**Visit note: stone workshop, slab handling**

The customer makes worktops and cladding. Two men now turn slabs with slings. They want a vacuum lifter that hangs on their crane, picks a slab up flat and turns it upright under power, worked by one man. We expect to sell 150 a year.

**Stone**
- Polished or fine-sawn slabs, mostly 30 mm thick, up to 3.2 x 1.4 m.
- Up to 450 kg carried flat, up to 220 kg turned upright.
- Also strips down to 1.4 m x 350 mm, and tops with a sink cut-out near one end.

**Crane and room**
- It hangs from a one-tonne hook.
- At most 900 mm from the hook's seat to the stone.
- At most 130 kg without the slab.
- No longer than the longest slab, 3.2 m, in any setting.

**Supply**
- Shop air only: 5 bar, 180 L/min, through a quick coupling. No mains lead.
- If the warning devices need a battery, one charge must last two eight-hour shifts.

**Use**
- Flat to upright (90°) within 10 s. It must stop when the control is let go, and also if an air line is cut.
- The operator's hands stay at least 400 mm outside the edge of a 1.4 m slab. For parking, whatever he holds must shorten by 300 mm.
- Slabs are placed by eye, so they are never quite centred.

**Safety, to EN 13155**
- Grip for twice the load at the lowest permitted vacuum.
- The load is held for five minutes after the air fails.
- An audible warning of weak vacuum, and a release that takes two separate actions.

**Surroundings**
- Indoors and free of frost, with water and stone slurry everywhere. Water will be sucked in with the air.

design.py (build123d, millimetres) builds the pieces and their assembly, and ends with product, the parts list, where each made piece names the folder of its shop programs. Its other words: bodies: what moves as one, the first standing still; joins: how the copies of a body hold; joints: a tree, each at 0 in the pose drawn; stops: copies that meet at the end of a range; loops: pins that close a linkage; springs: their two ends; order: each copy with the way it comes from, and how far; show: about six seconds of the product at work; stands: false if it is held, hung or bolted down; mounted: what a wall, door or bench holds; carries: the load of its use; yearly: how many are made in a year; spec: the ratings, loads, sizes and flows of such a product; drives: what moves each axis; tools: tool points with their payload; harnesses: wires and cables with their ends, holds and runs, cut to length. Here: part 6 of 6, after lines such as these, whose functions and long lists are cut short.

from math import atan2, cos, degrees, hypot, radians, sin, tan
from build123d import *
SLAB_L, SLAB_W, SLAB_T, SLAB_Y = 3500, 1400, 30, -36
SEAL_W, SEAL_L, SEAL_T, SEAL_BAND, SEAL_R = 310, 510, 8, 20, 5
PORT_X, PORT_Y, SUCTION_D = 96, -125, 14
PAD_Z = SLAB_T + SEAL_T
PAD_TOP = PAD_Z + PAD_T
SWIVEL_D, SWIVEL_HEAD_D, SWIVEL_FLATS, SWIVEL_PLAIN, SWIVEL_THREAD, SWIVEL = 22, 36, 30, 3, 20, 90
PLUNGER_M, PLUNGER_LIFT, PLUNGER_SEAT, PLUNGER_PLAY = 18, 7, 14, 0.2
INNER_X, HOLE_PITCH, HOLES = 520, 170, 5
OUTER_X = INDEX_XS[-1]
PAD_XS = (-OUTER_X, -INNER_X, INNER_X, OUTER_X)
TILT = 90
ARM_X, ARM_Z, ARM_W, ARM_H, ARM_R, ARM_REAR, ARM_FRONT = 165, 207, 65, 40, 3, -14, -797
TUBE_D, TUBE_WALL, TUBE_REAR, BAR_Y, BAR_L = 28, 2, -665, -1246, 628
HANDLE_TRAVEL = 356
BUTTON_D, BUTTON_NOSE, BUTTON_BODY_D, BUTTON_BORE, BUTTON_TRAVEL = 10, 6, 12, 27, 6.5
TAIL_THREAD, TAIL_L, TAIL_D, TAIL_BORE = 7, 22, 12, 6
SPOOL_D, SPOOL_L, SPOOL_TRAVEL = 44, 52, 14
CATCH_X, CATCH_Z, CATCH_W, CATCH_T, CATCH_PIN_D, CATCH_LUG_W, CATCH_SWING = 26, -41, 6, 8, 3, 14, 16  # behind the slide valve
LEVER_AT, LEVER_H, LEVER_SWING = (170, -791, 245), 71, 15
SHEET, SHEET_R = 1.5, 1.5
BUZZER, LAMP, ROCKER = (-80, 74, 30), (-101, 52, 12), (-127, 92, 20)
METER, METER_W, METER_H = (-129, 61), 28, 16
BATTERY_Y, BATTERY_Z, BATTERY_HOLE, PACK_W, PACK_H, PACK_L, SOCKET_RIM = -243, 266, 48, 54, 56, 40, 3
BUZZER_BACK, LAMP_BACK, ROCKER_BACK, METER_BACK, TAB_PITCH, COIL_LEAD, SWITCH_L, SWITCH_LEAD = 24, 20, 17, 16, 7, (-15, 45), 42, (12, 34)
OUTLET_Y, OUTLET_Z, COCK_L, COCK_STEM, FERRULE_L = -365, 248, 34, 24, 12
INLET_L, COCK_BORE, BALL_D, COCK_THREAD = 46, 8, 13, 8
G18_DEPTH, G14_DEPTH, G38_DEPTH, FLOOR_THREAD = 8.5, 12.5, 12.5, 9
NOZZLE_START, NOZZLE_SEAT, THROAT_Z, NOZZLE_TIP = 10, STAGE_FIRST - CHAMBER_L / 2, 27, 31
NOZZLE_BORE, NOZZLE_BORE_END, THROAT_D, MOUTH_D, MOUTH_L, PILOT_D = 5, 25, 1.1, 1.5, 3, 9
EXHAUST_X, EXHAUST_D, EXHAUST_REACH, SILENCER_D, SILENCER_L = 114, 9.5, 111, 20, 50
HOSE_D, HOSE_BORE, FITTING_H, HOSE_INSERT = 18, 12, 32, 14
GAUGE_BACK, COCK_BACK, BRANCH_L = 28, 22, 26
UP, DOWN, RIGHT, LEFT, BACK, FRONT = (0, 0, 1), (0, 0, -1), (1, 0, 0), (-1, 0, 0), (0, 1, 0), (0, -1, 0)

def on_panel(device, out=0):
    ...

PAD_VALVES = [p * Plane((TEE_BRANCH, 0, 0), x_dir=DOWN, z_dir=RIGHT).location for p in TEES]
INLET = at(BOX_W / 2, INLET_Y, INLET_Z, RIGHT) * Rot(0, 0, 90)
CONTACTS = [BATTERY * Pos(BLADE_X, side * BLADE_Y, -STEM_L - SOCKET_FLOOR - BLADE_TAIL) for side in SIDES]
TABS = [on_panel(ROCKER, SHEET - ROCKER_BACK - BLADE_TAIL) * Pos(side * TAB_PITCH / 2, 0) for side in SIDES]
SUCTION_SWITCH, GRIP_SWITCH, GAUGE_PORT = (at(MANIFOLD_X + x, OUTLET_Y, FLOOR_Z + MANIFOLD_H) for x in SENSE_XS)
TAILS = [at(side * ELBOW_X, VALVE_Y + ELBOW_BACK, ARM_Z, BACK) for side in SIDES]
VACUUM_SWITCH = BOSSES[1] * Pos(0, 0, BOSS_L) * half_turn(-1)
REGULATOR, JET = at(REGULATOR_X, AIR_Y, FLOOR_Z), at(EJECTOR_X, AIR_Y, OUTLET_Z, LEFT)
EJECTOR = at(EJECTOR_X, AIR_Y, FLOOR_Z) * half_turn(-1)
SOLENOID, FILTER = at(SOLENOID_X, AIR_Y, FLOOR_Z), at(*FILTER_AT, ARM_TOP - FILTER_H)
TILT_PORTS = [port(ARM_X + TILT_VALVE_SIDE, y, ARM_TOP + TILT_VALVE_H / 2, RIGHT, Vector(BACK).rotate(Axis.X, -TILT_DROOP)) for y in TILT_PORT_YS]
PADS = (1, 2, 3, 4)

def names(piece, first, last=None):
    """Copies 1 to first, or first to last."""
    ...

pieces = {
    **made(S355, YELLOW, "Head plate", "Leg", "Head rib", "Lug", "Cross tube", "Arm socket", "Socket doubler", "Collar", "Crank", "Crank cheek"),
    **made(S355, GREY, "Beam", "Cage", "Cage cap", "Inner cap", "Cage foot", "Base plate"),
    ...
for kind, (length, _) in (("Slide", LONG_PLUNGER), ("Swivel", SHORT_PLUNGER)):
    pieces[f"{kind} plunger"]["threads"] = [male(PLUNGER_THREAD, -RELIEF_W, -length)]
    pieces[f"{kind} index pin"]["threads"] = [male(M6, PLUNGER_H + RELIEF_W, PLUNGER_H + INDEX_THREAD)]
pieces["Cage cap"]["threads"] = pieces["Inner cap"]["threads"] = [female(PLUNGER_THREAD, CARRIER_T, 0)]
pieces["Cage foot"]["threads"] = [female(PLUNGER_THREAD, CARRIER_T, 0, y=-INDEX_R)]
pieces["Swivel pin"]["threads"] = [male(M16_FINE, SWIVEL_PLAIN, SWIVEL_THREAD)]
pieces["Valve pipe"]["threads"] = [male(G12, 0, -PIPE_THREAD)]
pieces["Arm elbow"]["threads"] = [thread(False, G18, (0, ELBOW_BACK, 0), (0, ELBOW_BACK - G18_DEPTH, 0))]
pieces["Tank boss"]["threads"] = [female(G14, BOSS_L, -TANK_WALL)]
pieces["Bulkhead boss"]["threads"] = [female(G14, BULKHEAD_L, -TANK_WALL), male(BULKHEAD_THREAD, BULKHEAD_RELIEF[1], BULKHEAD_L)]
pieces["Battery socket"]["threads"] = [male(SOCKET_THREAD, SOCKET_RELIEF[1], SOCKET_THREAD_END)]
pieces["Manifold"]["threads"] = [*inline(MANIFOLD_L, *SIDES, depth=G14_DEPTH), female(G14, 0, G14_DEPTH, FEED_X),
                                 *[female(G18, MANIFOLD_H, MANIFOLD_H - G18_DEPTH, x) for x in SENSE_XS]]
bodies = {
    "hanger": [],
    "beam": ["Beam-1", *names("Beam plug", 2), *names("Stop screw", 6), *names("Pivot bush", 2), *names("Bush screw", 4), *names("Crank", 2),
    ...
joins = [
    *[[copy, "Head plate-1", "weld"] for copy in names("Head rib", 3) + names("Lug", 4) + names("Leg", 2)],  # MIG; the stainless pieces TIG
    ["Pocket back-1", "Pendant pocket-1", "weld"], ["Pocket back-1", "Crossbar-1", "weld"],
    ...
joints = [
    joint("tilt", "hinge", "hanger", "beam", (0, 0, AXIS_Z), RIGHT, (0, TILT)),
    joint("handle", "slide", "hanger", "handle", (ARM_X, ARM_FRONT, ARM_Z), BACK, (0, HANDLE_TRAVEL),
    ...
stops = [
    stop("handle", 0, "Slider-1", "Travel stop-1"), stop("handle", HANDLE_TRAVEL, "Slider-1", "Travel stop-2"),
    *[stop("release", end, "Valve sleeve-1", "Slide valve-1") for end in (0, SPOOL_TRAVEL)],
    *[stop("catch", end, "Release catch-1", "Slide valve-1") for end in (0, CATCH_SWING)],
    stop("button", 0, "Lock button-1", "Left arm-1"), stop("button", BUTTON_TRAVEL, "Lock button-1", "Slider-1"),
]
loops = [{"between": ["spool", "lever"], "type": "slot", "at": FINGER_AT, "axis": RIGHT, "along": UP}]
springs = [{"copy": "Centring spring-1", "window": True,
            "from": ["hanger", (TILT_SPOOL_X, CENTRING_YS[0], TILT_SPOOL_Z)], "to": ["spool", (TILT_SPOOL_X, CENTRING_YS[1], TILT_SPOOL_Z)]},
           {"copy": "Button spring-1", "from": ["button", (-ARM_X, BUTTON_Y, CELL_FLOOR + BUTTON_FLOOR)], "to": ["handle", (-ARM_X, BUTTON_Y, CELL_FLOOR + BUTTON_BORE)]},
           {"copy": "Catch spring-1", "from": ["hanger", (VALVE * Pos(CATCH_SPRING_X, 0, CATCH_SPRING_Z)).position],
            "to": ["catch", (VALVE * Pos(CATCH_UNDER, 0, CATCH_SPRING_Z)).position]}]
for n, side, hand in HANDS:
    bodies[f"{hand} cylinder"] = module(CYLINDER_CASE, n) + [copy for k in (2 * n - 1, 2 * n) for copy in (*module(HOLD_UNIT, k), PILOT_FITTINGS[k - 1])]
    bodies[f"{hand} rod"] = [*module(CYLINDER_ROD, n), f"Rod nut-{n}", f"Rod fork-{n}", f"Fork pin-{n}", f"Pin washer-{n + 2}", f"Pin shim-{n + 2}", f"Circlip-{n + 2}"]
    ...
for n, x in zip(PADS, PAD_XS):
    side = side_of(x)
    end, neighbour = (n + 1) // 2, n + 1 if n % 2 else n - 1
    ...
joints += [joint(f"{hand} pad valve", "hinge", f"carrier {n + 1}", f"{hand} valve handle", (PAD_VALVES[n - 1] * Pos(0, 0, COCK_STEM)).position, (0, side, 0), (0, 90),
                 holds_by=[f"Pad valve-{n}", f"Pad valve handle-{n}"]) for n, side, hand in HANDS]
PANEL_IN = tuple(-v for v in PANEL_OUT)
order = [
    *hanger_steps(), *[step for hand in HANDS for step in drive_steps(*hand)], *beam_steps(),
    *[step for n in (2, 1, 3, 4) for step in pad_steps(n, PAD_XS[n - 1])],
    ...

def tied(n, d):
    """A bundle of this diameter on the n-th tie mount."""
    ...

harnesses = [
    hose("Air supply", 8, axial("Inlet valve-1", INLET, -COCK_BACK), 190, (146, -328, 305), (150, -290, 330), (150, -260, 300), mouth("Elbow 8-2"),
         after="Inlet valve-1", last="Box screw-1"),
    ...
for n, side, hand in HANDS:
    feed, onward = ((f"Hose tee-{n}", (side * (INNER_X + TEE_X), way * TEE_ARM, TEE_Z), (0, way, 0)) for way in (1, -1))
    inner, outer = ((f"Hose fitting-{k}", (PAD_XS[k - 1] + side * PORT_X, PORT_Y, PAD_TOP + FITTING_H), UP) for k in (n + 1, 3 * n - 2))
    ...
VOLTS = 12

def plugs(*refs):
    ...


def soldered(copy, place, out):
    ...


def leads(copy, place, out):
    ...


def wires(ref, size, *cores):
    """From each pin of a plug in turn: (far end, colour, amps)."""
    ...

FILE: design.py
harnesses += [
    {"name": "Battery lead", "after": "Board screw-1",
     "ends": {**plugs("J1"), **{pole: soldered(f"Battery contact-{n}", CONTACTS[n - 1], RIGHT) for n, pole in ((1, "minus"), (2, "plus"))}},
     "holds": {"fork": {"at": (-128, -277, BATTERY_Z + 6), "along": RIGHT}},
     "runs": [{"via": ["J1", 56, "fork"], "cover": "sleeve"}, ["fork", 46, "plus"], ["fork", 48, "minus"]],
     "wires": wires("J1", "AWG22", ("plus.1", "red", 0.31), ("minus.1", "black", 0.31))},
    {"name": "Panel loom", "after": "Board screw-1",
     "ends": {**plugs("J2"), **{f"tab{n}": soldered(f"Rocker tab-{n}", TABS[n - 1], BACK) for n in (1, 2)},
              "meter": leads("Voltmeter-1", on_panel(METER, SHEET - METER_BACK), PANEL_IN), "lamp": leads("Lamp-1", on_panel(LAMP, SHEET - LAMP_BACK), PANEL_IN),
              "buzzer": leads("Buzzer-1", on_panel(BUZZER, SHEET - BUZZER_BACK), PANEL_IN)},
     "holds": {"fork": {"at": (-140, -338, 280), "along": (1, -1, 0)}},
     "runs": [{"via": ["J2", 45, "fork"], "cover": "braid"}, *[["fork", length, end] for end, length in {"tab1": 55, "tab2": 55, "meter": 50, "lamp": 60, "buzzer": 80}.items()]],
     "wires": wires("J2", "AWG24", ("tab1.1", "red", 0.31), ("tab2.1", "orange", 0.31), ("meter.1", "red", 0.002), ("meter.2", "black", 0.002),
                    ("lamp.1", "red", 0.02), ("buzzer.1", "red", 0.03), ("lamp.2", "blue", 0.02), ("buzzer.2", "blue", 0.03), ("lamp.3", "green", 0.02))},
    {"name": "Air saver loom", "after": "Board screw-1",
     "ends": {**plugs("J3", "J4", "J5"), "switch": leads("Vacuum switch-1", VACUUM_SWITCH * Pos(0, *SWITCH_LEAD), DOWN),
              "grip": leads("Grip switch-1", GRIP_SWITCH * Pos(0, *SWITCH_LEAD), BACK), "suction": leads("Suction switch-1", SUCTION_SWITCH * Pos(0, *SWITCH_LEAD), BACK),
              "coil": leads("Solenoid valve-1", SOLENOID * Pos(0, *COIL_LEAD), FRONT)},
     "holds": {"first": tied(2, 5.3), "second": tied(3, 5.3)},
     "runs": [["J3", 95, (-132, -318, 268), "first", 62, "second", 115, (0, -328, 255), "switch"], ["J4", 65, "first"], ["J5", 90, "first"],
              ["second", 100, "coil"], ["second", 135, (15, -336, 255), (38, -330, 289), "grip"], ["second", 90, "suction"]],
     "wires": wires("J3", "AWG24", ("switch.1", "brown", 0.01), ("switch.2", "white", 0.001), ("switch.3", "blue", 0.01), ("switch.4", "black", 0.001))
     + wires("J4", "AWG24", ("coil.1", "red", 0.25), ("coil.2", "black", 0.25))
     + wires("J5", "AWG26", ("grip.1", "grey", 0.003), ("grip.2", "green", 0.003), ("suction.1", "violet", 0.002), ("suction.2", "yellow", 0.002))},
]


def locks(pulled):
    """The outer pads' knobs and the handle's button, freed (1) or engaged (0)."""
    return {**{f"{kind} lock {n}": pulled * PLUNGER_LIFT for kind in ("slide", "swivel") for n in (1, 4)}, "button": pulled * BUTTON_TRAVEL}


def flow(bar, clear, start, end, valve=None, shut=None):
    return {"of": "air", "bar": bar, "bore": clear, "in": start.position, "out": end.position, **({"open": {valve: 0}, "shut": {valve: shut}} if valve else {})}


FLAT_LOAD, INNER_PAD_LOAD, AIR_BAR, VACUUM_BAR = 4905, 2650, 5, -0.85
product = {
    "name": "Pneumatic vacuum lifter for stone slabs, four pads in line, 500 kg",
    "yearly": 150,
    "pieces": pieces, "bodies": bodies, "joins": joins, "joints": joints, "stops": stops, "loops": loops, "springs": springs,
    "order": order, "harnesses": harnesses,
    # Both cylinders drive, and the brake is the air that the hold valve traps in them
    "drives": [{"joint": "tilt", "by": ["Cylinder barrel-1", "Piston rod-1"], "rated": 560, "peak": 600, "speed": 11, "brake": True}],

    # 500 kg flat; upright 250 on four pads, 150 on three or two. The shares vary with the slab and the setting, and each carrier is sized for one pair alone; here they are equal
    "tools": [{"on": f"Pad mat-{n}", "at": (x, 0, SLAB_T / 2), "payload_kg": 125} for n, x in zip(PADS, PAD_XS)],
    "stands": False, "mounted": ["Head plate-1"],  # it hangs and swings on a crane's hook
    "carries": [{"on": names("Pad plate", 4), "newtons": FLAT_LOAD}, {"on": names("Pad plate", 2, 3), "newtons": 2 * INNER_PAD_LOAD}],
    "show": [
        {"move": {"catch": CATCH_SWING}, "seconds": 0.2}, {"move": {"release": SPOOL_TRAVEL, **locks(1)}, "seconds": 0.3},
        {"move": {"slide 1": -HOLE_PITCH, "slide 4": -HOLE_PITCH, "swivel 1": SWIVEL, "swivel 4": SWIVEL, "handle": HANDLE_TRAVEL / 2}, "seconds": 1},
        {"move": {"release": 0, **locks(0)}, "seconds": 0.3}, {"move": {"catch": 0}, "seconds": 0.2},
        {"move": {"lever": LEVER_SWING}, "seconds": 0.2}, {"move": {"tilt": TILT}, "seconds": 2},
        {"move": {"lever": -LEVER_SWING}, "seconds": 0.4}, {"move": {"tilt": 0}, "seconds": 1.8},
        {"move": {"lever": 0, "catch": CATCH_SWING}, "seconds": 0.2}, {"move": {"release": SPOOL_TRAVEL}, "seconds": 0.3},
    ],
    "spec": {
        "size": [2 * OUTER_X + SEAL_W, None, None], "grams": 117000, "volts": VOLTS, "watts": 4,
        "mates": [["Inlet valve-1", "G1/4 port"], ["Cylinder head-1", "G1/2 port"], ["Piston rod-1", "rod thread M20x1.5"], ["Rod fork-1", "rod end M20x1.5"],
                  ["Valve pipe-1", "G1/2 male"], ["Tank boss-1", "G1/4 port"], ["Manifold-1", "G1/4 port"], ["Manifold-1", "G1/8 port"],
                  ["Ejector casing-1", "G3/8 port"], ["Ejector cover-1", "G1/4 port"]],
        "work": [{"drive": "left stroke", "by": "fluid", "out": "tilt", "travel": TILT, "newtons": 270000, "rated": 7850}],
        "loads": [{"on": "Crossbar-1", "newtons": 250, "way": DOWN, "at": (0, BAR_Y, ARM_Z)}, {"in": "Cylinder barrel-1", "bar": AIR_BAR},
                  {"in": "Tank shell-1", "bar": VACUUM_BAR}],
        "flows": [
            flow(AIR_BAR, 6, INLET * Pos(0, 0, INLET_L + 20), INLET * Pos(0, 0, 3 - COCK_BACK), "inlet valve", 90),
            flow(AIR_BAR, THROAT_D - 0.1, JET * Pos(0, 0, NOZZLE_START + 3), EJECTOR * Pos(EXHAUST_X, 0, G38_DEPTH)),
            *[{**flow(AIR_BAR, 1.5, *[TILT_PORTS[k] * Pos(0, 0, 3) for k in (1, work)]), "open": {"lever": swing}, "shut": {"lever": 0}}
              for work, swing in ((0, LEVER_SWING), (2, -LEVER_SWING))],
            flow(VACUUM_BAR, 6, Pos(OUTER_X + PORT_X, PORT_Y, PAD_Z - 3), Pos(OUTER_X + PORT_X, PORT_Y, PAD_TOP + FITTING_H - 3)),
            flow(VACUUM_BAR, 6, PAD_VALVES[1] * Pos(0, 0, COCK_L + FERRULE_L - 3), PAD_VALVES[1] * Pos(0, 0, 3 - COCK_THREAD), "right pad valve", 90),
            flow(VACUUM_BAR, 6, *[p * Pos(0, 0, TAIL_L - 3) for p in TAILS], "release", SPOOL_TRAVEL),
        ],
    },
}
